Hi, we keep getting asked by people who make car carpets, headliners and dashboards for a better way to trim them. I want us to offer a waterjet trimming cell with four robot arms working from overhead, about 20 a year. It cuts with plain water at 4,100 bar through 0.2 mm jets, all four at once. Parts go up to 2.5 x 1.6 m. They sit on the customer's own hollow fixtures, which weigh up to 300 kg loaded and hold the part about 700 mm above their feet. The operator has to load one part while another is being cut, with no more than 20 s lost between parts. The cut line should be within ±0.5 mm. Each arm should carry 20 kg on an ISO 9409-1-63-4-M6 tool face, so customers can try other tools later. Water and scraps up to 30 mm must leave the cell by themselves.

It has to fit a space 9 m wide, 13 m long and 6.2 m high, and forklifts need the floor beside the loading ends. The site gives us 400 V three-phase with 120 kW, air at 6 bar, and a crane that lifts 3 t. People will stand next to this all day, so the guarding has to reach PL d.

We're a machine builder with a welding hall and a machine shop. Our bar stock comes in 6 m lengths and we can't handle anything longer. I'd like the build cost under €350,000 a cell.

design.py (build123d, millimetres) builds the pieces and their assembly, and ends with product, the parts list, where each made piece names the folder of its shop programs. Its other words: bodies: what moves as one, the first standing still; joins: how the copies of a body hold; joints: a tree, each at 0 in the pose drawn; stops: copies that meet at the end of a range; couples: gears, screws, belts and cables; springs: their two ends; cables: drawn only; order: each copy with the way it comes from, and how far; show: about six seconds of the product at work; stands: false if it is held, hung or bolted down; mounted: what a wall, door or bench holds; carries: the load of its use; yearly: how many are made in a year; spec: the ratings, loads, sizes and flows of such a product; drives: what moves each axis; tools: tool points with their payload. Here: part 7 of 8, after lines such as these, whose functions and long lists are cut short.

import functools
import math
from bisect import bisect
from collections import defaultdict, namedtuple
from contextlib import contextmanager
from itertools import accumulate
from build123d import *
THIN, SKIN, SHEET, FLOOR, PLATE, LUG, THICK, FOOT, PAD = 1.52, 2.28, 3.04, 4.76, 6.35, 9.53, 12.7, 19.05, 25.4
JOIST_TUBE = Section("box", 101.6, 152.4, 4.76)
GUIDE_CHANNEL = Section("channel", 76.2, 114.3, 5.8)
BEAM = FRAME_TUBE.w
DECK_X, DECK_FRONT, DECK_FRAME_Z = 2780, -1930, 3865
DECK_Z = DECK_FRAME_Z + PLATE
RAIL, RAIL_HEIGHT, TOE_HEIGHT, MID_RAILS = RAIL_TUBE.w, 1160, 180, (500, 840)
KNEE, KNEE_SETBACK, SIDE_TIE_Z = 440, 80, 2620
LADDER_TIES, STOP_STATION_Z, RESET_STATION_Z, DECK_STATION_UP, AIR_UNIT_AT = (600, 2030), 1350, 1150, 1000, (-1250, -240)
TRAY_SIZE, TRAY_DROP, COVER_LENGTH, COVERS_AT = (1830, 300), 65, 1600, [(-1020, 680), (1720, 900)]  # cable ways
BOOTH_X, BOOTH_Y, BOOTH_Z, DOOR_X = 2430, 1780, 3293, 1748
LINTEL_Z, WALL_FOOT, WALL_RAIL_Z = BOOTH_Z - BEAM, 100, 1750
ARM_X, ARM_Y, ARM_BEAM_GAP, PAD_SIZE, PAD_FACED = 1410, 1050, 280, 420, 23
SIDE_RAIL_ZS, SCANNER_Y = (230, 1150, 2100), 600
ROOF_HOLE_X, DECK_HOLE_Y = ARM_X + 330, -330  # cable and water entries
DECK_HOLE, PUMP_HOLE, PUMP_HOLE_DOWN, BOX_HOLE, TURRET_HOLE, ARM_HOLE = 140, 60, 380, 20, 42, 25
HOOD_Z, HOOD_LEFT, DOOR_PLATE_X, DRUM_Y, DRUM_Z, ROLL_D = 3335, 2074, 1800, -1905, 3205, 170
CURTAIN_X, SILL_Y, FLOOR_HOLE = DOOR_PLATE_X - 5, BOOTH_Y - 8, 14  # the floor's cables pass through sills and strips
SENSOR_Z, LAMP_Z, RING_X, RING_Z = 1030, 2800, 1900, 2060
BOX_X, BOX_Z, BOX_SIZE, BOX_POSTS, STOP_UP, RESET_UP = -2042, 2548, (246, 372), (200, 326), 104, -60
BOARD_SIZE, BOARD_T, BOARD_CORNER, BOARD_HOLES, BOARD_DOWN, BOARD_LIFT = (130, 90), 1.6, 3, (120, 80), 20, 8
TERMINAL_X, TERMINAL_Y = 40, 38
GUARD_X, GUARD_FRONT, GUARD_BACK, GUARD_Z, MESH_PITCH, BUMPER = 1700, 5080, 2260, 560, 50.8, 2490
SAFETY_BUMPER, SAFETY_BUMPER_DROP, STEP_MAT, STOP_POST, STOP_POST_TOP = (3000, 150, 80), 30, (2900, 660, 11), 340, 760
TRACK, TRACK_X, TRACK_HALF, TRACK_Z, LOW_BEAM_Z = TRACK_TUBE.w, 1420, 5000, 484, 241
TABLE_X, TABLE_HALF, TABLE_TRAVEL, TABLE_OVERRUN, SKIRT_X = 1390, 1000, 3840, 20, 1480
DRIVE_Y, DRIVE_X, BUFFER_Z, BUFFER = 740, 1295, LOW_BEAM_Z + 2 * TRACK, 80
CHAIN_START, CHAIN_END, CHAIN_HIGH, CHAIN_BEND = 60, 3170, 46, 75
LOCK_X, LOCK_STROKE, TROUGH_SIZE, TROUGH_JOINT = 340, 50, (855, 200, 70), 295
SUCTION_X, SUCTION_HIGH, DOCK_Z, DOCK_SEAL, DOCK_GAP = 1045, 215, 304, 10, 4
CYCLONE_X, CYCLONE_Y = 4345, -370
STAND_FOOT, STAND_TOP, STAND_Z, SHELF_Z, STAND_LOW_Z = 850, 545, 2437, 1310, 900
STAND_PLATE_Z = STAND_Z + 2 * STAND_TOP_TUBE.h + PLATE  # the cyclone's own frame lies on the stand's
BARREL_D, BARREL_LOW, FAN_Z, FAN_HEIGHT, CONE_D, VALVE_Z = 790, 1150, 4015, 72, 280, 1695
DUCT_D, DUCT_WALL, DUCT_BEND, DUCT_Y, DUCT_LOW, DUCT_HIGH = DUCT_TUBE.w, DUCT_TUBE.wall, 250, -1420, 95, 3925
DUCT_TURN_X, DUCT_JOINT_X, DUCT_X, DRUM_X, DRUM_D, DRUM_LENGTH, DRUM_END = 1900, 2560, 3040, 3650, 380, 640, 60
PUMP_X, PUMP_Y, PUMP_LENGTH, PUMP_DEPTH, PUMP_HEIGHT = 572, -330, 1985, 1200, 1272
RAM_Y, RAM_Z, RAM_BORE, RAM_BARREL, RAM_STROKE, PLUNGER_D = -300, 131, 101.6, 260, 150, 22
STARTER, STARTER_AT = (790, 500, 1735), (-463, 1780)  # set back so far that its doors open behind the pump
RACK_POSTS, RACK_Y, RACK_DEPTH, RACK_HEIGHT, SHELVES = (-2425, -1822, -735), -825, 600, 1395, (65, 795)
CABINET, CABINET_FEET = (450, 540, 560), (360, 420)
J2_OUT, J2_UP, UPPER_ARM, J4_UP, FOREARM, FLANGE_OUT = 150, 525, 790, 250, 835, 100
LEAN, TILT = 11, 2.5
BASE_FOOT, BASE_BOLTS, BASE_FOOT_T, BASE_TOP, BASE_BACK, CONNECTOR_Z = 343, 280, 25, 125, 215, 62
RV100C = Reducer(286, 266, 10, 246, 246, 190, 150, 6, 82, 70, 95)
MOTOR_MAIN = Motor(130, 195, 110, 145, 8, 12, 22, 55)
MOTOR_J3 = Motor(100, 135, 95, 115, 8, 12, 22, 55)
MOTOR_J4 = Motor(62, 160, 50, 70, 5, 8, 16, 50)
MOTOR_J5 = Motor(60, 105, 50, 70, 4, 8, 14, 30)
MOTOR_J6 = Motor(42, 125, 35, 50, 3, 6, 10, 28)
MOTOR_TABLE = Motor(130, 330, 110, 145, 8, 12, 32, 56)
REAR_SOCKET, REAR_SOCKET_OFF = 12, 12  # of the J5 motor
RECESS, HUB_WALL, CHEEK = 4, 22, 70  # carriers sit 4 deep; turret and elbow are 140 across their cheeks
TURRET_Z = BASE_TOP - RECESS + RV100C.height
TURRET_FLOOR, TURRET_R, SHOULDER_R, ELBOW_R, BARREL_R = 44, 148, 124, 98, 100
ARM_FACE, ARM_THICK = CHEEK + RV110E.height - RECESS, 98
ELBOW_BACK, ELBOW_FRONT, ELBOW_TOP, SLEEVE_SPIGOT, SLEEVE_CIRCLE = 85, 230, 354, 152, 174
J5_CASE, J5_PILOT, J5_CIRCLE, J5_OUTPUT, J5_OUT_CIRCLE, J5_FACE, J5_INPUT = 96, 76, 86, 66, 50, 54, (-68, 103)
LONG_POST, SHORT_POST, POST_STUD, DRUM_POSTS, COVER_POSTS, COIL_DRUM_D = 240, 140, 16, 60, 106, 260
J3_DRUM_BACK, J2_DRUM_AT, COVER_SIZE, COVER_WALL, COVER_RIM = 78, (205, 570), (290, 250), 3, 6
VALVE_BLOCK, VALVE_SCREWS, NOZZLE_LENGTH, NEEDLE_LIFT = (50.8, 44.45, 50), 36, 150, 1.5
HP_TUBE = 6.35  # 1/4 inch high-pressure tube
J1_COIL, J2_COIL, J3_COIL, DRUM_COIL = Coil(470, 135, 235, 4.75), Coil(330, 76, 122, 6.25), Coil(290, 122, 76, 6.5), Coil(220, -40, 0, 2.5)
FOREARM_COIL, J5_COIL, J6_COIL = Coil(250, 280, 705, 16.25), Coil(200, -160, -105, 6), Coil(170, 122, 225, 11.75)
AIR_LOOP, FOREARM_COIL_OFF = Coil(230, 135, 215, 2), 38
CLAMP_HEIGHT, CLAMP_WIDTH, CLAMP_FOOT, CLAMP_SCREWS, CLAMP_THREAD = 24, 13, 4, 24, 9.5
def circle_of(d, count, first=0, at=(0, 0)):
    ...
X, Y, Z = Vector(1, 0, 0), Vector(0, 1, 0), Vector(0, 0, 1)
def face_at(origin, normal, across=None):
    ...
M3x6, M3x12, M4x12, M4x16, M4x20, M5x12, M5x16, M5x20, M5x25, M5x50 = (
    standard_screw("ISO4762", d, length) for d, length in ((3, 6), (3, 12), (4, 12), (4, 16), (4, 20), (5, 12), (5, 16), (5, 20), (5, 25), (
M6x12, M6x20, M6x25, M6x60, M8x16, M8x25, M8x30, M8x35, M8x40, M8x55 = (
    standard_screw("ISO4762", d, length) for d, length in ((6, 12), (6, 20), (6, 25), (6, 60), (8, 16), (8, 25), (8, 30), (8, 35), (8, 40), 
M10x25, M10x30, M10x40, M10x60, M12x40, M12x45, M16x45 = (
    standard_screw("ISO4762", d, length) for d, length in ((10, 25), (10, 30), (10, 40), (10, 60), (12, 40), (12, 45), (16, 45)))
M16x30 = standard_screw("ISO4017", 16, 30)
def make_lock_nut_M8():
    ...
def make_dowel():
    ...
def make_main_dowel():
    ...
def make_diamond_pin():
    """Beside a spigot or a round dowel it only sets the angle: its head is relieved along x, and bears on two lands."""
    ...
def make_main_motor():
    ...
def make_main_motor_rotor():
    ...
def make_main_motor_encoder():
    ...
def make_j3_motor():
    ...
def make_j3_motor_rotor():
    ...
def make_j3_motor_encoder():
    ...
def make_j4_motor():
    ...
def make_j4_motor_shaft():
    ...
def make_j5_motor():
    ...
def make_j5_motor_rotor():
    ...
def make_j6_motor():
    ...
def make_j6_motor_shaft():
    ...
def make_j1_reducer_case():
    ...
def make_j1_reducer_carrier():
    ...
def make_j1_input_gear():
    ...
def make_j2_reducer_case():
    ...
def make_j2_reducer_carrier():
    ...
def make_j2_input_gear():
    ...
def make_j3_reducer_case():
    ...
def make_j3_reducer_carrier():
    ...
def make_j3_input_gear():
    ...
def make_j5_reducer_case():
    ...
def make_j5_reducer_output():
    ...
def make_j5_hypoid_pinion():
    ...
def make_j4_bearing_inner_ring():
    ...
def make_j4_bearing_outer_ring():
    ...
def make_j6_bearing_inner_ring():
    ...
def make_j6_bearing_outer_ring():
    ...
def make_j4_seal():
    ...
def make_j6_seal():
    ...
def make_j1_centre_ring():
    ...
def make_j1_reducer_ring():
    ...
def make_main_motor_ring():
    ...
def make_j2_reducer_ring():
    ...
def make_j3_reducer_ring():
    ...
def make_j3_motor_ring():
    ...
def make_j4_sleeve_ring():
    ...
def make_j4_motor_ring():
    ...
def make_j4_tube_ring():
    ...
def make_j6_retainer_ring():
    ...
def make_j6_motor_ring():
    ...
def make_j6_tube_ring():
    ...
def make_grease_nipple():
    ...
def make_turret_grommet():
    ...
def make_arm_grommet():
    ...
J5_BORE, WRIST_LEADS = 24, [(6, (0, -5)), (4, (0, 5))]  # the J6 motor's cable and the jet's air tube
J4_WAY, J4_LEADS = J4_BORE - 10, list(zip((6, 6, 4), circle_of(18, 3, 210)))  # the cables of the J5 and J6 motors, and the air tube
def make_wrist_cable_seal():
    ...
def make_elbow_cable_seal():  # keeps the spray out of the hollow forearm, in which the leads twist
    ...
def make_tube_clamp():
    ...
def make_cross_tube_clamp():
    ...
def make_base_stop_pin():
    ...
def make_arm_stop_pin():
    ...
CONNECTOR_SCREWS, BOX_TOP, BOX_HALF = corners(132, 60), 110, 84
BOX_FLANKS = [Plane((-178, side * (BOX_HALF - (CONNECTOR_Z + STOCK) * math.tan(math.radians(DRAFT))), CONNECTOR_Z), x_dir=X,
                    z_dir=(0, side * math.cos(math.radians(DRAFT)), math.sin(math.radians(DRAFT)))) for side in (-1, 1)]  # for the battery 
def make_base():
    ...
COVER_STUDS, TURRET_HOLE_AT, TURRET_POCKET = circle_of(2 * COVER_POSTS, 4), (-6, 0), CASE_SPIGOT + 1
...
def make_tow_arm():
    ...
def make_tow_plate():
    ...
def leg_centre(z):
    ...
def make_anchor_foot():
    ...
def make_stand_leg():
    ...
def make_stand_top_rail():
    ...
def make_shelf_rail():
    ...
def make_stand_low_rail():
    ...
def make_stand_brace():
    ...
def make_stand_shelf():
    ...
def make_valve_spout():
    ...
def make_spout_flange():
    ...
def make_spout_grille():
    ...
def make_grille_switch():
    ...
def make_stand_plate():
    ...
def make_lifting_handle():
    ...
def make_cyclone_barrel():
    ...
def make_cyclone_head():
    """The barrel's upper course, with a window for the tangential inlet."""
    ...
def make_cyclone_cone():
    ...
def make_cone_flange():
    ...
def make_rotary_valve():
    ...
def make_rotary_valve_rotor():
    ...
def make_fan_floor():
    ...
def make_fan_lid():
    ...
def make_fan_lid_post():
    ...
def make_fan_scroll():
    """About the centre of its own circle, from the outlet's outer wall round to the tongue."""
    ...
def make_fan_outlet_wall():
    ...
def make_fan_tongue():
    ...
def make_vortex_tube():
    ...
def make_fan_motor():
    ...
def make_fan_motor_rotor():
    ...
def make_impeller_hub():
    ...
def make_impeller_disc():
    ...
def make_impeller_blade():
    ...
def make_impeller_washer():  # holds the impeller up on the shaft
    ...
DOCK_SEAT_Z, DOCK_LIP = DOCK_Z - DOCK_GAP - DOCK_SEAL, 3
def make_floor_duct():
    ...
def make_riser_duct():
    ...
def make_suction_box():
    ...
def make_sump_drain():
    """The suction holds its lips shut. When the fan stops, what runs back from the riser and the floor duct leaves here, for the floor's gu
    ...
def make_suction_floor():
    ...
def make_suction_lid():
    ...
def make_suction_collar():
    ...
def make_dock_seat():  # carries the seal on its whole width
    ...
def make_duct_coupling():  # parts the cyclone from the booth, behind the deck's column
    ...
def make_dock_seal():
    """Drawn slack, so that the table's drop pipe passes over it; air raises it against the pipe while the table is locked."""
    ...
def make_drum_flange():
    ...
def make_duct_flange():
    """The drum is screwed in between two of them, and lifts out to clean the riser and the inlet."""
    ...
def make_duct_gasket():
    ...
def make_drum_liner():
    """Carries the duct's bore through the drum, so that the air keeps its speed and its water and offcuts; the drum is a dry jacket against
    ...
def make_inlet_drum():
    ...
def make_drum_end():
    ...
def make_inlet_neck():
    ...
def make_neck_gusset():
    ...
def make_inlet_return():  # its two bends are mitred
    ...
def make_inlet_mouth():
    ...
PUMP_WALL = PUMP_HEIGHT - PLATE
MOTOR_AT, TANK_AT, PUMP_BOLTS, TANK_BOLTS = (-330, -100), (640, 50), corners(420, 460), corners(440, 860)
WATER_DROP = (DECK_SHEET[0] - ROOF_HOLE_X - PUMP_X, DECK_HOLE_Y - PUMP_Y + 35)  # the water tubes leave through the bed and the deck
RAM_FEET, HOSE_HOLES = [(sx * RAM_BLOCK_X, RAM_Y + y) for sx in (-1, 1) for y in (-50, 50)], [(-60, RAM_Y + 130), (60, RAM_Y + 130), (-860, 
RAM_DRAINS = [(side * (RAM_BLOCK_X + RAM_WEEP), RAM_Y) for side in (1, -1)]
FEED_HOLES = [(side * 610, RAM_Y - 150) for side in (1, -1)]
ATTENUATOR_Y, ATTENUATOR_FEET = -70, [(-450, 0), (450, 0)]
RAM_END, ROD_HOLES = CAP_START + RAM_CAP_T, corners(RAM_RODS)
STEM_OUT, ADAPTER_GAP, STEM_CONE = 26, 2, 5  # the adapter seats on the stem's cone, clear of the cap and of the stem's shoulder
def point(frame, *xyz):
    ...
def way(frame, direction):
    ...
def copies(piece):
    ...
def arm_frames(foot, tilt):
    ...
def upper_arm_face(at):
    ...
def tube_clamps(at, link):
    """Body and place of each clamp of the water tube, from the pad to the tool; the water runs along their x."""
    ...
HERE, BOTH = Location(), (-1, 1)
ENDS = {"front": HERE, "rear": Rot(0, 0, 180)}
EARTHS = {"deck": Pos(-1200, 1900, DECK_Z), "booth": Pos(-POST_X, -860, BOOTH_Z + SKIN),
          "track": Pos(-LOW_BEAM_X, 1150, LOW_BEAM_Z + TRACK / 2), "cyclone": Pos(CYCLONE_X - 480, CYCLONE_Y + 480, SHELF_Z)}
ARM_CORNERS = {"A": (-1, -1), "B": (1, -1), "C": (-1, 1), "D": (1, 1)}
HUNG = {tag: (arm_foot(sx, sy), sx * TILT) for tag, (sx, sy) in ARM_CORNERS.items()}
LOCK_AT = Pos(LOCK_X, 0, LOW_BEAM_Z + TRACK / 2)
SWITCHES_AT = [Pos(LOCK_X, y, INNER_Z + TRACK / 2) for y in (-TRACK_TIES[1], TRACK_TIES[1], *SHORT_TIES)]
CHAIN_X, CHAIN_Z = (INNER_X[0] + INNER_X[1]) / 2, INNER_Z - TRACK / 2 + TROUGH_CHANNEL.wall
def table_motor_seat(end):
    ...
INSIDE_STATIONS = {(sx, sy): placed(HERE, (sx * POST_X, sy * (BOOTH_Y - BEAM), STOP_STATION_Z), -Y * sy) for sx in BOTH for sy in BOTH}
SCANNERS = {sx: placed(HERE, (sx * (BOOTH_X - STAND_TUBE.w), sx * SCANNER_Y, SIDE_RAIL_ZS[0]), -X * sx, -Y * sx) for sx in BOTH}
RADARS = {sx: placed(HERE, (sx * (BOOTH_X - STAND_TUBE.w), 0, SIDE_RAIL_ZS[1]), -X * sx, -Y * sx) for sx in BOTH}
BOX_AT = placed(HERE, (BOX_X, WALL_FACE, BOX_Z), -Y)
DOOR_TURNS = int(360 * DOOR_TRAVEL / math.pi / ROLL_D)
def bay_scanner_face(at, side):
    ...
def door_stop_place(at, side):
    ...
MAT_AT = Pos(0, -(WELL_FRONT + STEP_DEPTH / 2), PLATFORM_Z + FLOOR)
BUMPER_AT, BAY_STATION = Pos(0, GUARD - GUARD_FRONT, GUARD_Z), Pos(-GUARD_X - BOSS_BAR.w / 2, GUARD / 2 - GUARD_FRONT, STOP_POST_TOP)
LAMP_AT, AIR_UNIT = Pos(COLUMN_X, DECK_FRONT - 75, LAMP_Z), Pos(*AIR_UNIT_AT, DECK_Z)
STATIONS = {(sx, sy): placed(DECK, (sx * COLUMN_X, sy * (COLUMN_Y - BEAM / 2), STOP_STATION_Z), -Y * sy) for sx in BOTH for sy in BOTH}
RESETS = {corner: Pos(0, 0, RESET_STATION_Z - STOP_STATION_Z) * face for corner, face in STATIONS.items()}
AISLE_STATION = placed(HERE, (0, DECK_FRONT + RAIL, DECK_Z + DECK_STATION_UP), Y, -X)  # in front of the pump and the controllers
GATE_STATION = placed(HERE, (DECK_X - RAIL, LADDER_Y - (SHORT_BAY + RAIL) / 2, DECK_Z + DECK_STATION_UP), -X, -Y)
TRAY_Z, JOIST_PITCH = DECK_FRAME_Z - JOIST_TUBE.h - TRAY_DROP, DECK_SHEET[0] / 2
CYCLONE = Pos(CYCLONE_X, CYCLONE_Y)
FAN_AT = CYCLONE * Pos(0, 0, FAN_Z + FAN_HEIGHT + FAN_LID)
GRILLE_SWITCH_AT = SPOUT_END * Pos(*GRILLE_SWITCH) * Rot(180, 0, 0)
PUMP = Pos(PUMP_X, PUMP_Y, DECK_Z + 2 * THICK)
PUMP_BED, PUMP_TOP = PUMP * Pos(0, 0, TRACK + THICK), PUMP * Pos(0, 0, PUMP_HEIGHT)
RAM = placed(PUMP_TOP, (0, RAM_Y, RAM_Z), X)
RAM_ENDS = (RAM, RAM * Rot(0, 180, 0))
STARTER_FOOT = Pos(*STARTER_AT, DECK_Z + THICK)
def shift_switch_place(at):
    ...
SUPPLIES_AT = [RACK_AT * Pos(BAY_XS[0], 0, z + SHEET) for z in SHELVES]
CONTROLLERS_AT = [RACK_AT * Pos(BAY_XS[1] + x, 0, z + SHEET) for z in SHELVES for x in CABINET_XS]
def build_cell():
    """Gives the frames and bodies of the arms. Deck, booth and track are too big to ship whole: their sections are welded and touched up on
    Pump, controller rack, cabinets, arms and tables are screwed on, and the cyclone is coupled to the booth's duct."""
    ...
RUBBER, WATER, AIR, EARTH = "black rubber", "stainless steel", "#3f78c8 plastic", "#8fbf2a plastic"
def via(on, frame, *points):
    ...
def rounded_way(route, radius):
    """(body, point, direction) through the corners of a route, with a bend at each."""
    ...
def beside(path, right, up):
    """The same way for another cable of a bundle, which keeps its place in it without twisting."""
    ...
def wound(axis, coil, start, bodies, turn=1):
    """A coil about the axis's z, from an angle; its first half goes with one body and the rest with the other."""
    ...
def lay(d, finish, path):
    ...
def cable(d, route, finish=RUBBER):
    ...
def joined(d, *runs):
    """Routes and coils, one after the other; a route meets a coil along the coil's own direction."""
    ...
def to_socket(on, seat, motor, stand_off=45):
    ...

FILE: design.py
def arm_cables(at, link):
    """From the base's connector through J1, the upper arm, J4 and J5 to the motors, the solenoid and the jet's actuator.
    The loom enters and leaves the upper arm on the axes of J2 and J3, and passes it at the angles that the stops keep free."""
    foot, arm, outside = at.foot, upper_arm_face(at), ARM_THICK + 62
    inlet = -BASE_BACK + 20
    lower = via("frame", foot, (inlet, 0, CONNECTOR_Z), (0, 0, CONNECTOR_Z), (0, 0, BASE_TOP + 10)) + via(link.turret, foot, (*TURRET_HOLE_AT, TURRET_Z - 15), (*TURRET_HOLE_AT, TURRET_Z + 85))
    loop = -ARM_FACE - outside
    upper = (via(link.turret, foot, (-6, -100, 315), (50, loop, 352), (J2_OUT, loop, J2_UP)) + via(link.upper, arm, (0, 0, 60), (250, 15, 52), (560, 20, 52), (UPPER_ARM, 0, 60))
             + via(link.elbow, at.elbow, (0, loop, 0), (156, loop, 109), (156, -88, 112), (60, -84, 168), (-110, -66, 168), (-160, -20, 168)))
    hollow = [via(link.elbow, at.forearm, (-120, *hole), (ELBOW_BACK + 30, *hole)) + via(link.forearm, at.forearm, (500, *hole)) for _, hole in J4_LEADS]
    pocket = via(link.forearm, at.forearm, (590, 12, 62), (650, 36, 96), (700, 40, 116), (773, 42, 125))
    wrist_leads = [via(link.forearm, at.forearm, (FOREARM + x, y, 130), (FOREARM + x, y, 70)) + via(link.wrist, at.wrist, (x, y, 10)) for _, (x, y) in WRIST_LEADS]
    seats = [foot * Pos(-RV100C.offset, 0, TURRET_Z + TURRET_FLOOR) * Rot(0, 0, 180), foot * TURRET_SIDES[3][0].location, at.elbow * ELBOW_SIDES[1][0].location]
    j4_seat, j6_seat = at.elbow * ELBOW_SIDES[3][0].location * Pos(*J4_MOTOR_AT), at.wrist * WRIST_SIDES[1][0].location * Pos(*J6_MOTOR_AT)
    solenoid = at.elbow * ELBOW_SIDES[4][0].location

    def strand(d, shared, own, spot, finish=RUBBER):
        """Keeps its spot in the bundle as far as the way is shared."""
        path = rounded_way(shared + own, 28)
        lay(d, finish, beside(path, *spot)[:2 * len(shared) - 1] + path[2 * len(shared) - 1:])

    strand(9, lower, via(link.turret, foot, (-15, -95, 370), (-215, -80, 413)) + to_socket(link.turret, seats[0], MOTOR_MAIN, 55), (14, 0))
    strand(9, lower, via(link.turret, foot, (-8, 35, 370)) + via(link.turret, seats[1], (-172, 100, -25), (-134, 70, -25), (-134, 70, 60), (-40, 92, 130), (95, 80, 166)) + to_socket(link.turret, seats[1], MOTOR_MAIN, 30), (-14, 0))
    socket = J5_INPUT[1] - REAR_SOCKET_OFF
    tails = [via(link.elbow, seats[2], (-125, -85, 60), (100, -85, 115)) + to_socket(link.elbow, seats[2], MOTOR_J3),
             via(link.elbow, j4_seat, (80, 20, 220)) + to_socket(link.elbow, j4_seat, MOTOR_J4, 50),
             hollow[0] + via(link.forearm, at.forearm, (560, 0, 50), (600, 0, socket), (FOREARM + J5_INPUT[0] - MOTOR_J5.length - REAR_SOCKET, 0, socket)),
             hollow[1] + pocket + wrist_leads[0] + via(link.wrist, at.wrist, (-64, 70, -10)) + to_socket(link.wrist, j6_seat, MOTOR_J6)]
    spots = circle_of(13, 6)
    for own, spot in zip(tails, spots):
        strand(6, lower + upper, own, spot)
    for d, finish, y, spot in ((5, RUBBER, -20, spots[4]), (6, AIR, 0, spots[5])):
        strand(d, lower + upper, via(link.elbow, solenoid, (-250, y, 20), (-85, y, 20)), spot, finish)
    fitting = at.valve * AIR_PORT.location
    to_wrist = via(link.elbow, solenoid, (-85, 22, 20), (-190, 22, 20)) + via(link.elbow, at.forearm, (-40, *J4_LEADS[2][1])) + hollow[2][1:] + pocket + wrist_leads[1] + via(link.wrist, at.wrist, (0, 110, 10))
    lay(4, AIR, joined(4, to_wrist, wound(at.wrist * face_at((0, 0, 0), X, Z).location, AIR_LOOP, 270, (link.wrist, link.tool)), via(link.tool, fitting, (0, 0, 60), (0, 0, 16))))
    for d, finish, flank in zip((3, 6), (RUBBER, AIR), BOX_FLANKS):
        cable(d, via("frame", foot * flank.location, (0, 0, -12), (0, 0, -BOX_HALF + 16)) + via("frame", foot, (inlet + 2, math.copysign(12, flank.origin.Y), CONNECTOR_Z)), finish)
    for on, seat, motor in zip((link.turret, link.turret, link.elbow), seats, (MOTOR_MAIN, MOTOR_MAIN, MOTOR_J3)):
        side, top = motor.square, motor.length
        cable(5, via(on, seat, (side / 2, 0, 0.93 * top), (side / 2 + 28, 0, 0.93 * top), (side / 2 + 28, 0, top + 15), (0.3 * side + 16, 0, top + 15)))


def arm_water(at, link, supply):
    """A coil lies about each of the six axes, clamped to the link on either side, and winds up as the joint turns."""
    foot = at.foot
    pad, turret_in, turret_out, arm_in, arm_out, cheek, sleeve, side, head, stem = (via(on, place, (-24, 0, CLAMP_HEIGHT), (24, 0, CLAMP_HEIGHT)) for on, place in tube_clamps(at, link))
    shoulder = foot * TURRET_SIDES[3][0].location * COVER_BACK.location * Pos(0, 0, SHORT_POST) * Rot(0, 0, -90)
    elbow = at.elbow * face_at((-J3_DRUM_BACK, CHEEK + LONG_POST, 0), Y).location
    forearm, gland = at.forearm * face_at((0, 0, FOREARM_COIL_OFF), X, Z).location, at.valve * VALVE_SIDES[2][0].location * Pos(0, -INLET_Z)
    lay(HP_TUBE, WATER, joined(
        HP_TUBE, supply + via("frame", foot, (ARM_X - ROOF_HOLE_X, 50, -40), (-240, 70, 10)) + pad + via("frame", foot, (-135, 205, 50)), wound(foot, J1_COIL, 90, ("frame", link.turret), -1),
        via(link.turret, foot, (-205, 80, 268)) + turret_in + via(link.turret, foot, (-40, 110, 275), (-45, 270, 380)) + via(link.turret, shoulder, (-75, 80, -85)), wound(shoulder, DRUM_COIL, 180, (link.turret,) * 2),
        via(link.turret, shoulder, (60, 90, -25), (0, 95, -95), (-150, 20, -100)) + via(link.turret, foot, (-110, 110, 380), (-215, 60, 310), (-215, -77, 280)) + turret_out + via(link.turret, foot, (160, -77, 305)),
        wound(foot * face_at((J2_OUT, 0, J2_UP), -Y).location, J2_COIL, 315, (link.turret, link.upper)), arm_in + arm_out,
        wound(at.elbow * face_at((0, 0, 0), -Y).location, J3_COIL, 335, (link.upper, link.elbow)),
        via(link.elbow, at.elbow, (-150, 0, -40), (-130, 94, -70)) + cheek + via(link.elbow, at.elbow, (50, 110, -80), (10, 240, -85)), wound(elbow, DRUM_COIL, 90, (link.elbow,) * 2),
        via(link.elbow, elbow, (70, -70, -80)) + via(link.elbow, at.elbow, (-30, 140, J4_UP + 150), (255, 60, J4_UP + 180), (262, -150, J4_UP + 70), (266, -120, J4_UP - 87)) + sleeve,
        wound(forearm, FOREARM_COIL, 270, (link.elbow, link.forearm)), via(link.forearm, at.forearm, (718, -92, 155)) + side + via(link.forearm, at.wrist, (-115, -92, J5_COIL.start)),
        wound(at.wrist, J5_COIL, 270, (link.forearm, link.wrist)), via(link.wrist, at.wrist, (104, -90, -88)) + head + via(link.wrist, at.wrist, (112, 85, -75)),
        wound(at.wrist * face_at((0, 0, 0), X, Z).location, J6_COIL, 270, (link.wrist, link.tool)), stem + via(link.tool, at.wrist, (275, 60, 60), (335, 135, 40)) + via(link.tool, gland, (0, 0, 85), (0, 0, -16))))


UNDER_DECK, LEFT_DROP, LONG_TRAY_X = TRAY_Z + 30, (-BOOTH_X - 50, POST_Y - 200), TRAY_SIZE[0] + 125


def fixed(*points):
    return via("frame", HERE, *points)


def along_trays(spot, side, y, start=-ROOF_HOLE_X):
    """Down through a deck hole, along the tray across the deck, and along the one at a side as far as y."""
    x, lane, z = side * (LONG_TRAY_X + 1.7 * spot[0]), DECK_HOLE_Y + spot[1], UNDER_DECK + spot[0] / 4
    return fixed((start + spot[0], lane, z), (x, lane, z), (x, y, z))


def down_from(cabinet, z, spot, side, y):
    """From the back of a cabinet, through the left deck hole and along the trays."""
    x, lane = -ROOF_HOLE_X + spot[0], DECK_HOLE_Y + spot[1]
    start = point(cabinet, 2 * spot[0], CABINET[1] / 2, z)
    return fixed(start, (start[0], lane, start[2]), (x, lane, DECK_Z + 90)) + along_trays(spot, side, y)


def air_down(port, spot, side, y):
    """From a port of the air unit, through the left deck hole and along the trays."""
    return via("frame", AIR_UNIT, (16 * port - 40, -45, 70), (16 * port - 40, -130, 70)) + fixed((spot[0] - ROOF_HOLE_X, DECK_HOLE_Y + spot[1], DECK_Z + 160)) + along_trays(spot, side, y)


def up_the_column(station, side, rise):
    return via("frame", station, (40 * side, 0, 20), (70 * side, 0, 20), (70 * side, math.copysign(120, rise), 6), (70 * side, rise, 6))


def to_earth(name):
    return via("frame", EARTHS[name], (-70, 0, EARTH_BOSS + 3), (-6, 0, EARTH_BOSS + 3))


def lay_deck_cables():
    """From the starter cabinet, under the left cover, to the supply cabinets and the pump; hoses come under the right one."""
    starter, low = STARTER_FOOT * Pos(-STARTER[0] / 2, 0), SUPPLIES_AT[0]
    (left, middle), (right, _), hole_z = *COVERS_AT, PUMP_WALL / 2 - PUMP_HOLE_DOWN
    oil_pump, tank, side = PUMP_BED * Pos(*MOTOR_AT), PUMP_BED * Pos(*TANK_AT), -PUMP_LENGTH / 2

    def covered(x, d, y):
        z = DECK_Z + d / 2 + 1
        return via("frame", starter, (0, y, 120), (left + x - starter.position.X, y, 120)) + fixed((left + x, middle + COVER_LENGTH / 2 + 40, z), (left + x, middle - COVER_LENGTH / 2 - 30, z))

    cable(45, via("frame", STARTER_FOOT, (250, 500, 230), (250, STARTER[1] / 2, 230)))
    for d, x, cabinet, inlet in ((28, -45, SUPPLIES_AT[0], -200), (28, -14, SUPPLIES_AT[1], -200), (8, 8, low, -140)):
        end = point(cabinet, inlet, CABINET[1] / 2, 300)
        cable(d, covered(x, d, 100 - x) + fixed((left + x, -440 - x / 2, DECK_Z + 16), (end[0], -440 - x / 2, DECK_Z + 16), (end[0], -440 - x / 2, end[2]), end))
    x, y = HOSE_HOLES[2]
    up = lambda dx, dy, top: via("frame", PUMP, (x + dx, 20, 600), (x + dx, y + dy, 900), (x + dx, y + dy, PUMP_HEIGHT + top))
    for d, lane, (dy, dz), tail in (
            (36, 85, (-8, 0), via("frame", oil_pump, (-512, 92, 675), (-300, 0, 675), (-150, 0, 675))),
            (8, 58, (19, 0), up(-14, -12, 270) + via("frame", RAM, (0, 146, -300), (0, 146, -162))),
            (6, 46, (16, 13), up(14, -12, 300) + via("frame", PUMP_TOP, (-690, ATTENUATOR_Y, 300), (-690, ATTENUATOR_Y, 257))),
            (10, 32, (15, -14), via("frame", PUMP, (-880, 330, hole_z), (250, 330, hole_z)) + via("frame", tank, (-240, 280, hole_z - TRACK - THICK)))):
        cable(d, covered(lane, d, -lane) + via("frame", PUMP, (side - 250, dy, hole_z + dz), (side + max(60, 4.2 * d), dy, hole_z + dz)) + tail)
    for at, end in zip(RAM_ENDS, (1, -1)):
        cable(4, via("frame", shift_switch_place(at), (0, 0, 22), (0, 0, 50)) + via("frame", RAM, (end * 126, 146, end * 140), (end * 18, 146, end * 140)))
    cable(45, via("frame", tank, (-240, 200, 90), (-360, 200, 90)) + via("frame", oil_pump, (610, 0, 90), (610, 0, 215)))
    for (hx, hy), start in zip(HOSE_HOLES, (via("frame", oil_pump, (560, 0, 445), (560, 0, 800)), via("frame", tank, (-160, -110, 680), (-160, -110, 880)))):
        cable(32, start + via("frame", PUMP, (hx, hy, 1080), (hx, hy, PUMP_HEIGHT + 250), (hx, RAM_Y + 40, PUMP_HEIGHT + 240)))
    drain = via("frame", PUMP, (935, 0, hole_z + 17), (935, -430, 1130), (x, -430, 1130), (x, y - 16, 1180), (x, y - 16, PUMP_HEIGHT + 170)) + via("frame", PUMP_TOP, (-705, ATTENUATOR_Y, 170))
    for d, lane, (dy, dz), tail in ((19, -40, (-12, -8), None), (19, 0, (12, -8), None), (12, 40, (0, 17), drain)):  # mains, cooling water return, bleed drain
        cable(d, fixed((right + lane, 2130, DECK_Z + 11), (right + lane, 20, DECK_Z + 11)) + via("frame", PUMP, (right + lane - PUMP_X, dy, hole_z + dz))
              + (tail or via("frame", PUMP, (TANK_AT[0] + 240, dy, hole_z + dz))), AIR)
    for (wx, wy), lane, dy in zip(RAM_DRAINS, (62, 76), (15, -15)):  # the weep tubes end in the open over the drain: drops show a worn plunger seal
        cable(8, fixed((right + lane, 2130, DECK_Z + 5), (right + lane, 20, DECK_Z + 5))
              + via("frame", PUMP, (right + lane - PUMP_X, dy, hole_z + 13), (960, dy, hole_z + 13), (960, wy + dy, PUMP_HEIGHT - 90), (wx, wy, PUMP_HEIGHT - 70 + dy / 2), (wx, wy, PUMP_HEIGHT - 4)), "clear")
    cable(12, fixed((left - 85, 2130, DECK_Z + 7), (left - 85, middle - COVER_LENGTH / 2 - 20, DECK_Z + 7)) + via("frame", AIR_UNIT, (0, 110, 70), (0, 45, 70)), AIR)
    cable(6, via("frame", low, (60, CABINET[1] / 2, 200), (60, AIR_UNIT_AT[1] - RACK_Y, 200)) + via("frame", AIR_UNIT, (-150, 0, 100), (-55, 0, 100)))
    cable(8, via("frame", starter, (0, 200, 40), (-100, 200, 40), (-400, 200, 10)) + to_earth("deck"), EARTH)
    for k, (at, (x, y)) in enumerate(zip(RAM_ENDS, FEED_HOLES)):
        cable(19, via("frame", tank, (25 - 50 * k, -220, 980), (25 - 50 * k, -220, 1060)) + via("frame", PUMP, (x, y, 1175), (x, y, PUMP_HEIGHT + RAM_Z), (x, RAM_Y - 36, PUMP_HEIGHT + RAM_Z)), AIR)
        cable(9.53, via("frame", at, (0, 0, RAM_END + ADAPTER_GAP + 220), (0, 0, RAM_END + 300)) + via("frame", PUMP_TOP, ((RAM_END + 300) * (1 - 2 * k), ATTENUATOR_Y, 90), (650 - 1350 * k, ATTENUATOR_Y, 90)), WATER)


def lay_arm_supplies(arms, spots):
    low = SUPPLIES_AT[0]
    for k, (at, link) in enumerate(arms.values()):
        controller, side = CONTROLLERS_AT[k], math.copysign(1, at.foot.position.X)
        cable(12, via("frame", low, (100 + 30 * k, CABINET[1] / 2, 420), (100 + 30 * k, 330 + 15 * k, 420)) + via("frame", controller, (150, 330 + 15 * k, 420), (150, CABINET[1] / 2, 420)))
        for y, d in ((-25, 16), (0, 12)):
            entry = point(at.foot, -BASE_BACK - 80, y, CONNECTOR_Z - 18)
            cable(d, down_from(controller, 120, next(spots), side, entry[1]) + fixed((*entry[:2], UNDER_DECK), entry))
        entry, union = point(at.foot, ARM_X - ROOF_HOLE_X + 20, 36, 0), at.foot * BOX_FLANKS[1].location
        cable(6, air_down(k, next(spots), side, entry[1]) + fixed((*entry[:2], UNDER_DECK), entry) + via("frame", union, (-110, 0, 60), (0, 0, 60), (0, 0, 16)), AIR)
        (x, y), lane, entry = HOSE_HOLES[2], 8 * k - 12, point(at.foot, ARM_X - ROOF_HOLE_X, 50, 0)
        feed = via("frame", PUMP_TOP, (-600 + 20 * k, ATTENUATOR_Y - 58, 100), (-600 + 20 * k, y + 12, 100), (x + lane, y + 12, 100), (x + lane, y + 12, -150))
        feed += via("frame", PUMP, (WATER_DROP[0] + lane, WATER_DROP[1], PUMP_HEIGHT - 400))
        arm_water(at, link, feed + along_trays((lane, WATER_DROP[1] + PUMP_Y - DECK_HOLE_Y), side, entry[1], PUMP_X + WATER_DROP[0]) + fixed((*entry[:2], UNDER_DECK)))
        arm_cables(at, link)


def lay_bay_cables(at, scanner):
    """From a scanner in the booth, through the sill and along the track: safety bumper -> stop station -> step mat."""
    aisle, front, end, station = -(TRACK_X + 140), 65 - GUARD_FRONT, -SAFETY_BUMPER[0] / 2, at * BAY_STATION * Pos(0, 0, PLATE)
    cable(5, via("frame", scanner, (52, 0, THICK + 40), (130, 0, THICK + 40))
          + via("frame", at, (-POST_X, -SCANNER_Y + 130, 12), (aisle, -SCANNER_Y + 130, 12), (aisle, front, 12), (aisle, front, GUARD_Z + 10), (end, front, GUARD_Z + 10)))
    cable(5, via("frame", at, (end, front, GUARD_Z + 30), (aisle - 60, front, GUARD_Z + 30)) + via("frame", station, (80, 0, 20), (40, 0, 20)))
    cable(5, via("frame", station, (-40, 0, 20), (-70, 0, 20), (-70, 0, -40), (-18, 0, -90), (-18, 0, PLATFORM_Z + 20 - STOP_POST_TOP))
          + via("frame", at * MAT_AT * Pos(-STEP_MAT[0] / 2, STEP_MAT[1] / 2 - 15), (-250, 0, 4), (5, 0, 4)))


def lay_safety_cables(spots):
    """At each corner of the booth: roof hole -> stop station -> bay scanner -> door switch; the booth's scanners and radars follow on from the stations.
    On the deck: along the toe boards to the aisle's stop station, and on to the gate's."""
    for sy, at in zip(BOTH, ENDS.values()):
        for side in BOTH:
            sx, scanner, back = -sy * side, bay_scanner_face(at, side), DOOR_X + GUIDE_CHANNEL.h
            station, hole = INSIDE_STATIONS[sx, sy], (sx * (ROOF_HOLE_X + 40), sy * ARM_Y - 20)
            inward, upward = -sx * way(station, X)[0], way(station, Y)[2]
            cable(8, down_from(SUPPLIES_AT[0], 100, next(spots), sx, hole[1]) + fixed((*hole, UNDER_DECK), (*hole, LINTEL_Z - 30))
                  + up_the_column(station, inward, upward * (LINTEL_Z - 30 - STOP_STATION_Z))[::-1])
            cable(6, up_the_column(station, inward, upward * (30 - STOP_STATION_Z))
                  + via("frame", at, (side * (back + 200), BEAM + 6 - BOOTH_Y, 30), (side * (back + 30), 80 - BOOTH_Y, 30), (side * (back + 30), WALL_FACE - 12, 30), (side * (back + 30), WALL_FACE - 12, SENSOR_Z - 100)) + via("frame", scanner, (side * 87, 30, 25), (side * 40, 30, 25)))
            cable(5, via("frame", scanner, (side * 40, 10, 50), (side * 100, 10, 50)) + via("frame", at, (side * (back + 43), DOOR_Y, SENSOR_Z - 150), (side * (back + 43), DOOR_Y, SWITCH_LEAD_Z))
                  + via("frame", door_stop_place(at, side), (0, 0, SWITCH_LEAD_Z + THICK - DOOR_STOP_Z), (0, 0, -70)))
            by_post = (sx * (POST_X + 25), sy * (POST_Y - 160))
            onward = up_the_column(station, -inward, -upward)[:2] + fixed((*by_post, SIDE_RAIL_ZS[1] + 120))
            if sx == sy:
                cable(6, onward + fixed((*by_post, 330)) + via("frame", SCANNERS[sx], (0, 100, THICK + 40), (0, 45, THICK + 40)))
                lay_bay_cables(at, SCANNERS[sx])
            else:
                cable(6, onward + via("frame", RADARS[sx], (0, 120, THICK + 30), (0, 65, THICK + 30)))
    (aisle, gate), drop, inset = (face * Pos(0, 0, PLATE) for face in (AISLE_STATION, GATE_STATION)), 5 - DECK_STATION_UP, RAIL + PLATE + 6
    x, y, z = DECK_X - inset, DECK_FRONT + inset, DECK_Z + 5
    cable(6, via("frame", SUPPLIES_AT[0], (-240, CABINET[1] / 2, 60), (-240, 430, 60)) + fixed((-x, RACK_Y + 430, z), (-x, y, z)) + up_the_column(aisle, 1, drop)[::-1])
    cable(6, up_the_column(aisle, -1, drop) + fixed((x, y, z)) + up_the_column(gate, 1, drop)[::-1])
    for (sx, sy), face in STATIONS.items():
        cable(5, via("frame", face, (-40 * sx, 0, 42), (-80 * sx, 0, 42)) + via("frame", RESETS[sx, sy], (-80 * sx, 0, 42), (-40 * sx, 0, 42)))


def lay_cables(arms):
    spots, (low, high) = iter(circle_of(108, 17) + circle_of(68, 11) + circle_of(28, 5) + [(0, 0)]), SUPPLIES_AT
    lay_deck_cables()
    lay_arm_supplies(arms, spots)
    lay_safety_cables(spots)
    cable(6, down_from(low, 100, next(spots), -1, -860) + fixed((-POST_X - 90, -860, UNDER_DECK), (-POST_X - 90, -860, BOOTH_Z + 60)) + to_earth("booth"), EARTH)

    def down_the_side(k, port=None):
        """Down the booth's left wall, to the floor under it."""
        x, y = LEFT_DROP[0], LEFT_DROP[1] - 22 * k
        return (air_down(port, next(spots), -1, y) if port else down_from(low, 100, next(spots), -1, y)) + fixed((x, y, UNDER_DECK), (x, y, 12))

    lower, upper = CHAIN_Z + CHAIN_HIGH / 2, CHAIN_Z + CHAIN_HIGH / 2 + 2 * CHAIN_BEND
    for k, (sy, end) in enumerate(zip(BOTH, ENDS)):
        seat, y, table = table_motor_seat(end), LEFT_DROP[1] - 22 * k, end + " table"
        socket = point(seat, MOTOR_TABLE.square / 2 + 70, 0, 0.85 * MOTOR_TABLE.length)
        bend, tow = sy * (CHAIN_END + CHAIN_BEND), sy * (TABLE_TRAVEL - TOW_Y - 15)
        cable(14, down_the_side(k) + fixed((-900, y, 12), (-900, -sy * 20, 12), (-900, -sy * 20, 420), (CHAIN_X, -sy * 20, 420), (CHAIN_X, sy * 140, lower), (CHAIN_X, bend, lower), (CHAIN_X, bend, upper))
              + via(table, HERE, (CHAIN_X, tow - sy * 90, upper), (CHAIN_X + sy * 130, tow - sy * 90, 530), (CHAIN_X + sy * 200, tow + sy * 20, 530), (sy * (DRIVE_X - 75), tow + sy * 20, 530),
                    (sy * (DRIVE_X - 75), socket[1] - sy * 160, 530), (socket[0], socket[1] - sy * 100, 530)) + to_socket(table, seat, MOTOR_TABLE, 70))
        at, x = ENDS[end], -HOOD_LEFT - 75
        cable(12, down_from(low, 100, next(spots), sy, sy * (BOOTH_Y - 200))
              + via("frame", at, (x, 200 - BOOTH_Y, UNDER_DECK), (x, 200 - BOOTH_Y, BOOTH_Z + 12), (x, -BOOTH_Y - 45, BOOTH_Z + 12), (x, -BOOTH_Y - 45, DRUM_Z - 300), (-HOOD_LEFT, -BOOTH_Y - 45, DRUM_Z - 300)))
        for x in (2 - CURTAIN_X, 0, CURTAIN_X - 2):  # the curtain's edges and middle
            cable(3, via("frame", at, (x, DOOR_Y, DRUM_Z)) + via(end + " door", at, (x, DOOR_Y, LINTEL_Z)), "#55565a plastic")
    y = LEFT_DROP[1] - 44
    trunk = fixed((LOCK_X - 150, y, 12))
    cable(10, down_the_side(2) + trunk + via("frame", LOCK_AT, (-150, 0, 12 - LOCK_AT.position.Z), (-150, 0, 90), (-50, 0, 90)))
    cable(8, down_the_side(3, 4) + fixed((LOCK_X - 175, y - 22, 12)) + via("frame", LOCK_AT, (-175, 25, 12 - LOCK_AT.position.Z), (-175, 25, 40), (-50, 25, 40)), AIR)
    cable(6, down_the_side(4, 5) + fixed((SUCTION_X - 200, y - 44, 12), (SUCTION_X - 200, 0, 12), (SUCTION_X - 200, 0, DOCK_SEAT_Z + 6.5), (SUCTION_X - 89, 0, DOCK_SEAT_Z + 6.5)), AIR)
    cable(6, down_the_side(5) + fixed((-LOW_BEAM_X - 90, y - 66, 12), (-LOW_BEAM_X - 90, 1150, 250)) + to_earth("track"), EARTH)
    for sx in BOTH:
        rise, x, y, under_tie = UNDER_DECK - 60 - STOP_STATION_Z, sx * (DECK_X - BEAM - 40), DECK_FRONT + BEAM + 330, SIDE_TIE_Z - JOIST_TUBE.h
        cable(6, down_from(low, 100, next(spots), sx, y - 200) + fixed((sx * (DECK_X - BEAM - 150), y - 200, UNDER_DECK), (x, y - 200, UNDER_DECK - 60), (x, y - 200, under_tie))
              + up_the_column(STATIONS[sx, -1], -sx, STOP_STATION_Z + 60 - under_tie)[::-1])
        cable(6, up_the_column(STATIONS[sx, -1], sx, -rise) + up_the_column(STATIONS[sx, 1], sx, rise)[::-1])
    for at in SWITCHES_AT:
        toward = math.copysign(1, at.position.Y)
        cable(5, via("frame", LOCK_AT, (50, toward * 25, 70), (110, toward * 25, 70)) + fixed((LOCK_X + 110, toward * 80, 20), (LOCK_X + 110, at.position.Y + toward * 110, 20)) + via("frame", at, (20, toward * 110, 45), (20, toward * 45, 45)))
    plug, back = BOARD_LIFT + BOARD_T + 9, SHORT_POST + 2 * THIN - 50
    for x, y in BOX_GLANDS:
        hole = (-ROOF_HOLE_X - 20, -ARM_Y - x)
        route = down_from(low, 100, next(spots), -1, hole[1]) + fixed((*hole, UNDER_DECK), (*hole, LINTEL_Z + 80), (hole[0] - 240, hole[1] - 120, LINTEL_Z - 60))
        cable(8, route + via("frame", BOX_AT, (x, y, -160), (x, y, 75), (x, -BOARD_DOWN - TERMINAL_Y, 75), (x, -BOARD_DOWN - TERMINAL_Y, plug)))
    for x in (-2, 2):
        cable(2, via("frame", BOX_AT, (TERMINAL_X + x, TERMINAL_Y - BOARD_DOWN, plug), (TERMINAL_X + x, TERMINAL_Y - BOARD_DOWN, 50), (x, STOP_UP, 50), (x, STOP_UP, back)))
        for up in (STOP_UP - 6, RESET_UP):
            cable(2, via("frame", BOX_AT, (x - TERMINAL_X, BOX_GLANDS[0][1], 75), (x - TERMINAL_X, up, 65), (x, up, 65), (x, up, back)))
    x, y = DECK_X - BEAM - 10, DECK_FRONT + BEAM + 60
    cable(6, down_from(high, 100, next(spots), 1, y) + fixed((x, y, UNDER_DECK), (x, y, LAMP_Z - 60), (x, DECK_FRONT - 75, LAMP_Z - 60)) + via("frame", LAMP_AT, (0, 0, -60), (0, 0, PLATE)))

    def overhead(k):
        """In a conduit behind the duct and the drum, to the back of the cyclone."""
        y, x = DUCT_Y + 240 + 22 * k, CYCLONE_X - BARREL_D / 2 - 60
        return down_from(high, 100, next(spots), 1, y) + fixed((DECK_X - BEAM - 150, y, UNDER_DECK), (DECK_X - BEAM - 60, y, TRAY_Z - 40), (DUCT_X + 40, y, TRAY_Z - 40), (DUCT_X + 40, y, DUCT_HIGH), (x, y, DUCT_HIGH), (x, CYCLONE_Y + 420, DUCT_HIGH))

    leg = lambda z: (CYCLONE_X - leg_centre(z) + 55, CYCLONE_Y + leg_centre(z) + 55, z)
    down_the_leg = via("frame", CYCLONE, (-200, 370, FAN_Z - 250), (-200, 370, STAND_PLATE_Z + 250), (-260, 620, STAND_PLATE_Z + 100), (-260, 640, STAND_Z)) + fixed(leg(STAND_Z - 200))
    cable(22, overhead(0) + via("frame", CYCLONE, (-260, 560, DUCT_HIGH)) + via("frame", FAN_AT, (-260, 560, 230), (-260, 95, 230)))
    cable(10, overhead(1) + down_the_leg + fixed(leg(SHELF_Z + 255)) + via("frame", CYCLONE, (-340, 300, SHELF_Z + 255), (-340, 110, SHELF_Z + 255)))
    cable(6, overhead(2) + down_the_leg + fixed(leg(SHELF_Z + 40)) + to_earth("cyclone"), EARTH)
    cable(5, overhead(3) + down_the_leg + fixed(leg(SHELF_Z - 80)) + via("frame", CYCLONE, (-300, 500, SHELF_Z - 80), (-160, 250, SHELF_Z - 35)) + via("frame", GRILLE_SWITCH_AT, (0, 0, -120), (0, 0, -70)))


# ================================================================ a cutting cycle
def arms_at(j1, j2, j3, j4, j5, j6, jet):
    """All four arms alike, mirrored about the middle of the table."""
    return {f"{tag} {axis}": value for tag, (sx, sy) in ARM_CORNERS.items() for axis, value in (
        ("J1", -sx * sy * j1), ("J2", j2), ("J3", j3 - sx * TILT), ("J4", sx * sy * j4), ("J5", sx * sy * j5), ("J6", j6), ("jet", jet * NEEDLE_LIFT))}


def running(beat):
    return {"intensifier": RAM_STROKE / 2 * (-1) ** beat, "fan": 720 * beat, "rotary valve": 90 * beat}


SHOW = [{"move": {"front table": TABLE_TRAVEL, **arms_at(0, -5, 5, 0, 0, 180, 0)}, "seconds": 1.6},
        {"move": {"front door": DOOR_TURNS, "rear door": DOOR_TURNS, "table lock": LOCK_STROKE, **arms_at(12, -8, 22, 0, 0, 180, 0)}, "seconds": 0.8},
        {"move": {**running(1), **arms_at(38, -6, 24, 25, -20, 160, 1)}, "seconds": 0.8},
        {"move": {**running(2), **arms_at(30, 14, 45, 0, 0, 180, 1)}, "seconds": 0.8},
        {"move": {**running(3), **arms_at(8, 12, 43, -25, 20, 200, 1)}, "seconds": 0.8},
        {"move": {"front door": 0, "rear door": 0, "table lock": 0, "intensifier": 0, **arms_at(0, -5, 5, 0, 0, 180, 0)}, "seconds": 0.8},
        {"move": {"front table": 0}, "seconds": 1.2}]

JET = arm_frames(*HUNG["A"]).valve

if __name__ == "__main__":
    lay_cables(build_cell())
    assembly = Compound(children=[
        *copies(make_post_foot),  # Post foot
        *copies(make_booth_post),  # Booth post
        *copies(make_lintel),  # Lintel
        *copies(make_eaves_beam),  # Eaves beam
        *copies(make_arm_beam),  # Arm beam
        *copies(make_arm_pad),  # Arm pad
        *copies(make_suction_floor),  # Suction floor
        *copies(make_suction_box),  # Suction box
        *copies(make_suction_lid),  # Suction lid
        *copies(make_suction_collar),  # Suction collar
        *copies(make_dock_seat),  # Dock seat
        *copies(make_dock_seal),  # Dock seal
        *copies(make_sump_drain),  # Sump drain
        *copies(make_floor_duct),  # Floor duct
        *copies(make_track_foot),  # Track foot
        *copies(make_track_leg),  # Track leg
        *copies(make_track_stringer),  # Track stringer
        *copies(make_track_beam),  # Track beam
        *copies(make_track_prop),  # Track prop
        *copies(make_short_tie),  # Short tie
        *copies(make_track_tie),  # Track tie
        *copies(make_chain_trough),  # Chain trough
        *copies(make_track_end_beam),  # Track end beam
        *copies(make_track_cap),  # Track cap
        *copies(make_door_sill),  # Door sill
        *copies(make_side_sill),  # Side sill
        *copies(make_cable_sill),  # Cable sill
        *copies(make_floor_grommet),  # Floor grommet
        *copies(make_buffer_block),  # Buffer block
        *copies(make_buffer),  # Buffer
        *copies(make_switch_riser),  # Switch riser
        *copies(make_earth_boss),  # Earth boss
        *copies(M8x16),  # Screw M8x16
        *copies(make_guide_seat),  # Guide seat
        *copies(make_energy_chain),  # Energy chain
        *copies(M8x25),  # Screw M8x25
        *copies(make_lock_nut_M8),  # Lock nut M8
        *copies(make_mounting_pad),  # Mounting pad
        *copies(make_lock_cylinder),  # Lock cylinder
        *copies(make_lock_pin),  # Lock pin
        *copies(make_position_switch),  # Position switch
        *copies(make_rack),  # Rack
        *copies(M8x40),  # Screw M8x40
        *copies(make_profile_rail),  # Profile rail
        *copies(make_rail_carriage),  # Rail carriage
        *copies(M8x30),  # Screw M8x30
        *copies(make_table_spine),  # Table spine
        *copies(make_table_end),  # Table end
        *copies(make_table_side),  # Table side
        *copies(make_table_cap),  # Table cap
        *copies(make_table_rib),  # Table rib
        *copies(make_table_brace),  # Table brace
        *copies(make_table_corner_brace),  # Table corner brace
        *copies(make_carriage_plate),  # Carriage plate
        *copies(make_carriage_pad),  # Carriage pad
        *copies(make_drain_pan),  # Drain pan
        *copies(make_suction_trough),  # Suction trough
        *copies(make_trough_extension),  # Trough extension
        *copies(make_drop_pipe),  # Drop pipe
        *copies(make_lock_bush),  # Lock bush
        *copies(make_striker_cheek),  # Striker cheek
        *copies(make_striker),  # Striker
        *copies(make_tow_arm),  # Tow arm
        *copies(make_tow_plate),  # Tow plate
        *copies(make_chain_end),  # Chain end
        *copies(make_motor_plate),  # Motor plate
        *copies(make_table_motor),  # Table motor
        *copies(make_table_motor_shaft),  # Table motor shaft
        *copies(make_table_pinion),  # Table pinion
        *copies(make_wall_stud),  # Wall stud
        *copies(make_wall_rail),  # Wall rail
        *copies(make_control_wall),  # Control wall
        *copies(make_lug_pad),  # Lug pad
        *copies(make_lug_plate),  # Lug plate
        *copies(make_lug_eye),  # Lug eye
        *copies(make_lug_rib),  # Lug rib
        *copies(M16x30),  # Bolt M16x30
        *copies(make_end_wall),  # End wall
        *copies(make_wall_ring),  # Wall ring
        *copies(make_side_rail),  # Side rail
        *copies(make_end_strip),  # End strip
        *copies(make_cable_strip),  # Cable strip
        *copies(make_duct_strip),  # Duct strip
        *copies(make_strip_seal),  # Strip seal
        *copies(make_safety_scanner),  # Safety scanner
        *copies(make_safety_radar),  # Safety radar
        *copies(make_side_wall),  # Side wall
        *copies(make_entry_roof_sheet),  # Entry roof sheet
        *copies(make_roof_sheet),  # Roof sheet
        *copies(make_duct_wall),  # Duct wall
        *copies(make_deck_grommet),  # Deck grommet
        *copies(make_stop_station),  # Stop station
        *copies(make_stop_station_button),  # Stop station button
        *copies(make_reset_station),  # Reset station
        *copies(make_reset_station_button),  # Reset station button
        *copies(M5x12),  # Screw M5x12
        *copies(make_door_guide),  # Door guide
        *copies(make_door_stop),  # Door stop
        *copies(make_door_switch),  # Door switch
        *copies(make_box_grommet),  # Box grommet
        *copies(make_door_bar),  # Door bar
        *copies(make_left_door_apron),  # Left door apron
        *copies(make_right_door_apron),  # Right door apron
        *copies(make_apron_screw),  # Apron screw
        *copies(make_door_plate),  # Door plate
        *copies(make_door_motor),  # Door motor
        *copies(make_door_drum),  # Door drum
        *copies(make_door_bearing),  # Door bearing
        *copies(make_door_brake_release),  # Door brake release
        *copies(M10x25),  # Screw M10x25
        *copies(make_door_hood),  # Door hood
        *copies(M5x16),  # Screw M5x16
        *copies(make_bay_scanner),  # Bay scanner
        *copies(make_anchor_foot),  # Anchor foot
        *copies(make_guard_post),  # Guard post
        *copies(make_front_mesh),  # Front mesh
        *copies(make_side_mesh),  # Side mesh
        *copies(make_guard_front_rail),  # Guard front rail
        *copies(make_guard_side_rail),  # Guard side rail
        *copies(make_guard_bumper),  # Guard bumper
        *copies(make_safety_bumper),  # Safety bumper
        *copies(make_stop_post),  # Stop post
        *copies(make_station_pad),  # Station pad
        *copies(make_step_mat),  # Step mat
        *copies(make_platform_channel),  # Platform channel
        *copies(make_well_channel),  # Well channel
        *copies(make_fork_pocket),  # Fork pocket
        *copies(make_platform_skirt),  # Platform skirt
        *copies(make_step_plate),  # Step plate
        *copies(make_walkway_plate),  # Walkway plate
        *copies(make_acoustic_lining),  # Acoustic lining
        *copies(make_control_box),  # Control box
        *copies(make_standoff),  # Standoff
        *copies(make_valve_board),  # Valve board
        *copies(M3x6),  # Screw M3x6
        *copies(make_short_post),  # Short post
        *copies(make_control_lid),  # Control lid
        *copies(make_stop_button),  # Stop button
        *copies(make_button_nut),  # Button nut
        *copies(make_reset_button),  # Reset button
        *copies(make_main_dowel),  # Main dowel
        *copies(make_diamond_pin),  # Diamond pin
        *copies(make_turret),  # Turret
        *copies(make_turret_grommet),  # Turret grommet
        *copies(make_j1_centre_ring),  # J1 centre ring
        *copies(make_j1_reducer_ring),  # J1 reducer ring
        *copies(make_j1_reducer_case),  # J1 reducer case
        *copies(make_j1_reducer_carrier),  # J1 reducer carrier
        *copies(make_j1_stop_plate),  # J1 stop plate
        *copies(M10x60),  # Screw M10x60
        *copies(M10x40),  # Screw M10x40
        *copies(make_base),  # Base
        *copies(make_base_stop_pin),  # Base stop pin
        *copies(make_encoder_battery),  # Encoder battery
        *copies(make_air_union),  # Air union
        *copies(M12x40),  # Screw M12x40
        *copies(make_connector_gasket),  # Connector gasket
        *copies(make_connector_plate),  # Connector plate
        *copies(make_base_connector),  # Base connector
        *copies(M4x12),  # Screw M4x12
        *copies(make_grease_nipple),  # Grease nipple
        *copies(M6x20),  # Screw M6x20
        *copies(make_tube_clamp),  # Tube clamp
        *copies(make_cross_tube_clamp),  # Cross tube clamp
        *copies(make_main_motor_ring),  # Main motor ring
        *copies(make_main_motor),  # Main motor
        *copies(make_main_motor_rotor),  # Main motor rotor
        *copies(make_main_motor_encoder),  # Main motor encoder
        *copies(make_j1_input_gear),  # J1 input gear
        *copies(make_j2_reducer_ring),  # J2 reducer ring
        *copies(make_j2_reducer_case),  # J2 reducer case
        *copies(make_j2_reducer_carrier),  # J2 reducer carrier
        *copies(make_j2_stop_plate),  # J2 stop plate
        *copies(make_j2_input_gear),  # J2 input gear
        *copies(make_upper_arm),  # Upper arm
        *copies(make_arm_stop_pin),  # Arm stop pin
        *copies(make_j2_washer_ring),  # J2 washer ring
        *copies(M12x45),  # Screw M12x45
        *copies(make_long_post),  # Long post
        *copies(make_j2_motor_cover),  # J2 motor cover
        *copies(make_cover_backing_plate),  # Cover backing plate
        *copies(make_coil_drum),  # Coil drum
        *copies(make_elbow),  # Elbow
        *copies(make_j4_centre_tube),  # J4 centre tube
        *copies(make_j4_tube_ring),  # J4 tube ring
        *copies(make_elbow_cable_seal),  # Elbow cable seal
        *copies(M6x12),  # Screw M6x12
        *copies(make_j3_reducer_ring),  # J3 reducer ring
        *copies(make_j3_reducer_case),  # J3 reducer case
        *copies(make_j3_reducer_carrier),  # J3 reducer carrier
        *copies(make_j3_stop_plate),  # J3 stop plate
        *copies(M8x55),  # Screw M8x55
        *copies(M8x35),  # Screw M8x35
        *copies(make_j3_washer_ring),  # J3 washer ring
        *copies(make_shoulder_cap),  # Shoulder cap
        *copies(make_arm_grommet),  # Arm grommet
        *copies(make_elbow_cap),  # Elbow cap
        *copies(make_j3_motor_ring),  # J3 motor ring
        *copies(make_j3_motor),  # J3 motor
        *copies(make_j3_motor_rotor),  # J3 motor rotor
        *copies(make_j3_motor_encoder),  # J3 motor encoder
        *copies(make_j3_input_gear),  # J3 input gear
        *copies(make_jet_solenoid),  # Jet solenoid
        *copies(M5x50),  # Screw M5x50
        *copies(make_j4_sleeve_ring),  # J4 sleeve ring
        *copies(make_forearm),  # Forearm
        *copies(make_j4_spindle),  # J4 spindle
        *copies(make_dowel),  # Dowel
        *copies(make_j4_bearing_sleeve),  # J4 bearing sleeve
        *copies(make_j4_bearing_inner_ring),  # J4 bearing inner ring
        *copies(make_j4_bearing_outer_ring),  # J4 bearing outer ring
        *copies(make_j4_spacer),  # J4 spacer
        *copies(make_j4_seal),  # J4 seal
        *copies(make_j4_gear),  # J4 gear
        *copies(M5x25),  # Screw M5x25
        *copies(M6x25),  # Screw M6x25
        *copies(make_j4_motor_ring),  # J4 motor ring
        *copies(make_j4_motor),  # J4 motor
        *copies(make_j4_motor_shaft),  # J4 motor shaft
        *copies(make_j4_pinion),  # J4 pinion
        *copies(make_j5_reducer_case),  # J5 reducer case
        *copies(make_j5_reducer_output),  # J5 reducer output
        *copies(make_j5_motor),  # J5 motor
        *copies(make_j5_motor_rotor),  # J5 motor rotor
        *copies(make_j5_hypoid_pinion),  # J5 hypoid pinion
        *copies(M4x16),  # Screw M4x16
        *copies(make_forearm_gasket),  # Forearm gasket
        *copies(make_forearm_cover),  # Forearm cover
        *copies(make_wrist),  # Wrist
        *copies(make_j6_centre_tube),  # J6 centre tube
        *copies(make_j6_tube_ring),  # J6 tube ring
        *copies(make_wrist_cable_seal),  # Wrist cable seal
        *copies(make_j6_retainer_ring),  # J6 retainer ring
        *copies(make_j6_motor_ring),  # J6 motor ring
        *copies(make_tool_flange),  # Tool flange
        *copies(make_j6_retainer),  # J6 retainer
        *copies(make_j6_seal),  # J6 seal
        *copies(make_j6_bearing_inner_ring),  # J6 bearing inner ring
        *copies(make_j6_bearing_outer_ring),  # J6 bearing outer ring
        *copies(make_j6_gear),  # J6 gear
        *copies(M4x20),  # Screw M4x20
        *copies(make_j6_motor),  # J6 motor
        *copies(make_j6_motor_shaft),  # J6 motor shaft
        *copies(make_j6_pinion),  # J6 pinion
        *copies(M3x12),  # Screw M3x12
        *copies(make_head_bracket),  # Head bracket
        *copies(make_valve_body),  # Valve body
        *copies(make_valve_seat),  # Valve seat
        *copies(make_nozzle_tube),  # Nozzle tube
        *copies(make_orifice),  # Orifice
        *copies(make_nozzle_cap),  # Nozzle cap
        *copies(make_stem_seal),  # Stem seal
        *copies(make_backup_ring),  # Backup ring
        *copies(make_actuator_housing),  # Actuator housing
        *copies(make_actuator_piston),  # Actuator piston
        *copies(make_valve_stem),  # Valve stem
        *copies(make_piston_ring),  # Piston ring
        *copies(make_rod_ring),  # Rod ring
        *copies(make_actuator_spring),  # Actuator spring
        *copies(make_actuator_lid),  # Actuator lid
        *copies(make_air_fitting),  # Air fitting
        *copies(M6x60),  # Screw M6x60
        *copies(make_water_gland),  # Water gland
        *copies(M16x45),  # Screw M16x45
        *copies(make_stand_shelf),  # Stand shelf
        *copies(make_valve_spout),  # Valve spout
        *copies(make_spout_flange),  # Spout flange
        *copies(make_spout_grille),  # Spout grille
        *copies(make_grille_switch),  # Grille switch
        *copies(make_shelf_rail),  # Shelf rail
        *copies(make_stand_leg),  # Stand leg
        *copies(make_stand_low_rail),  # Stand low rail
        *copies(make_stand_brace),  # Stand brace
        *copies(make_rotary_valve),  # Rotary valve
        *copies(make_rotary_valve_rotor),  # Rotary valve rotor
        *copies(make_cone_flange),  # Cone flange
        *copies(make_cyclone_cone),  # Cyclone cone
        *copies(make_stand_top_rail),  # Stand top rail
        *copies(make_stand_plate),  # Stand plate
        *copies(make_lifting_handle),  # Lifting handle
        *copies(make_cyclone_barrel),  # Cyclone barrel
        *copies(make_cyclone_head),  # Cyclone head
        *copies(make_duct_coupling),  # Duct coupling
        *copies(make_riser_duct),  # Riser duct
        *copies(make_inlet_mouth),  # Inlet mouth
        *copies(make_inlet_return),  # Inlet return
        *copies(make_inlet_neck),  # Inlet neck
        *copies(make_drum_flange),  # Drum flange
        *copies(make_duct_flange),  # Duct flange
        *copies(make_duct_gasket),  # Duct gasket
        *copies(make_drum_liner),  # Drum liner
        *copies(make_neck_gusset),  # Neck gusset
        *copies(make_drum_end),  # Drum end
        *copies(make_inlet_drum),  # Inlet drum
        *copies(make_fan_floor),  # Fan floor
        *copies(make_vortex_tube),  # Vortex tube
        *copies(make_fan_scroll),  # Fan scroll
        *copies(make_fan_outlet_wall),  # Fan outlet wall
        *copies(make_fan_tongue),  # Fan tongue
        *copies(make_fan_lid_post),  # Fan lid post
        *copies(make_fan_lid),  # Fan lid
        *copies(make_fan_motor),  # Fan motor
        *copies(make_fan_motor_rotor),  # Fan motor rotor
        *copies(make_impeller_hub),  # Impeller hub
        *copies(make_impeller_disc),  # Impeller disc
        *copies(make_impeller_blade),  # Impeller blade
        *copies(make_impeller_washer),  # Impeller washer
        *copies(M10x30),  # Screw M10x30
        *copies(make_column_foot),  # Column foot
        *copies(make_deck_column),  # Deck column
        *copies(make_knee_plate),  # Knee plate
        *copies(make_knee_bar),  # Knee bar
        *copies(make_deck_front_beam),  # Deck front beam
        *copies(make_deck_side_beam),  # Deck side beam
        *copies(make_deck_joist),  # Deck joist
        *copies(make_tray_hanger),  # Tray hanger
        *copies(make_cable_tray),  # Cable tray
        *copies(make_entry_deck_plate),  # Entry deck plate
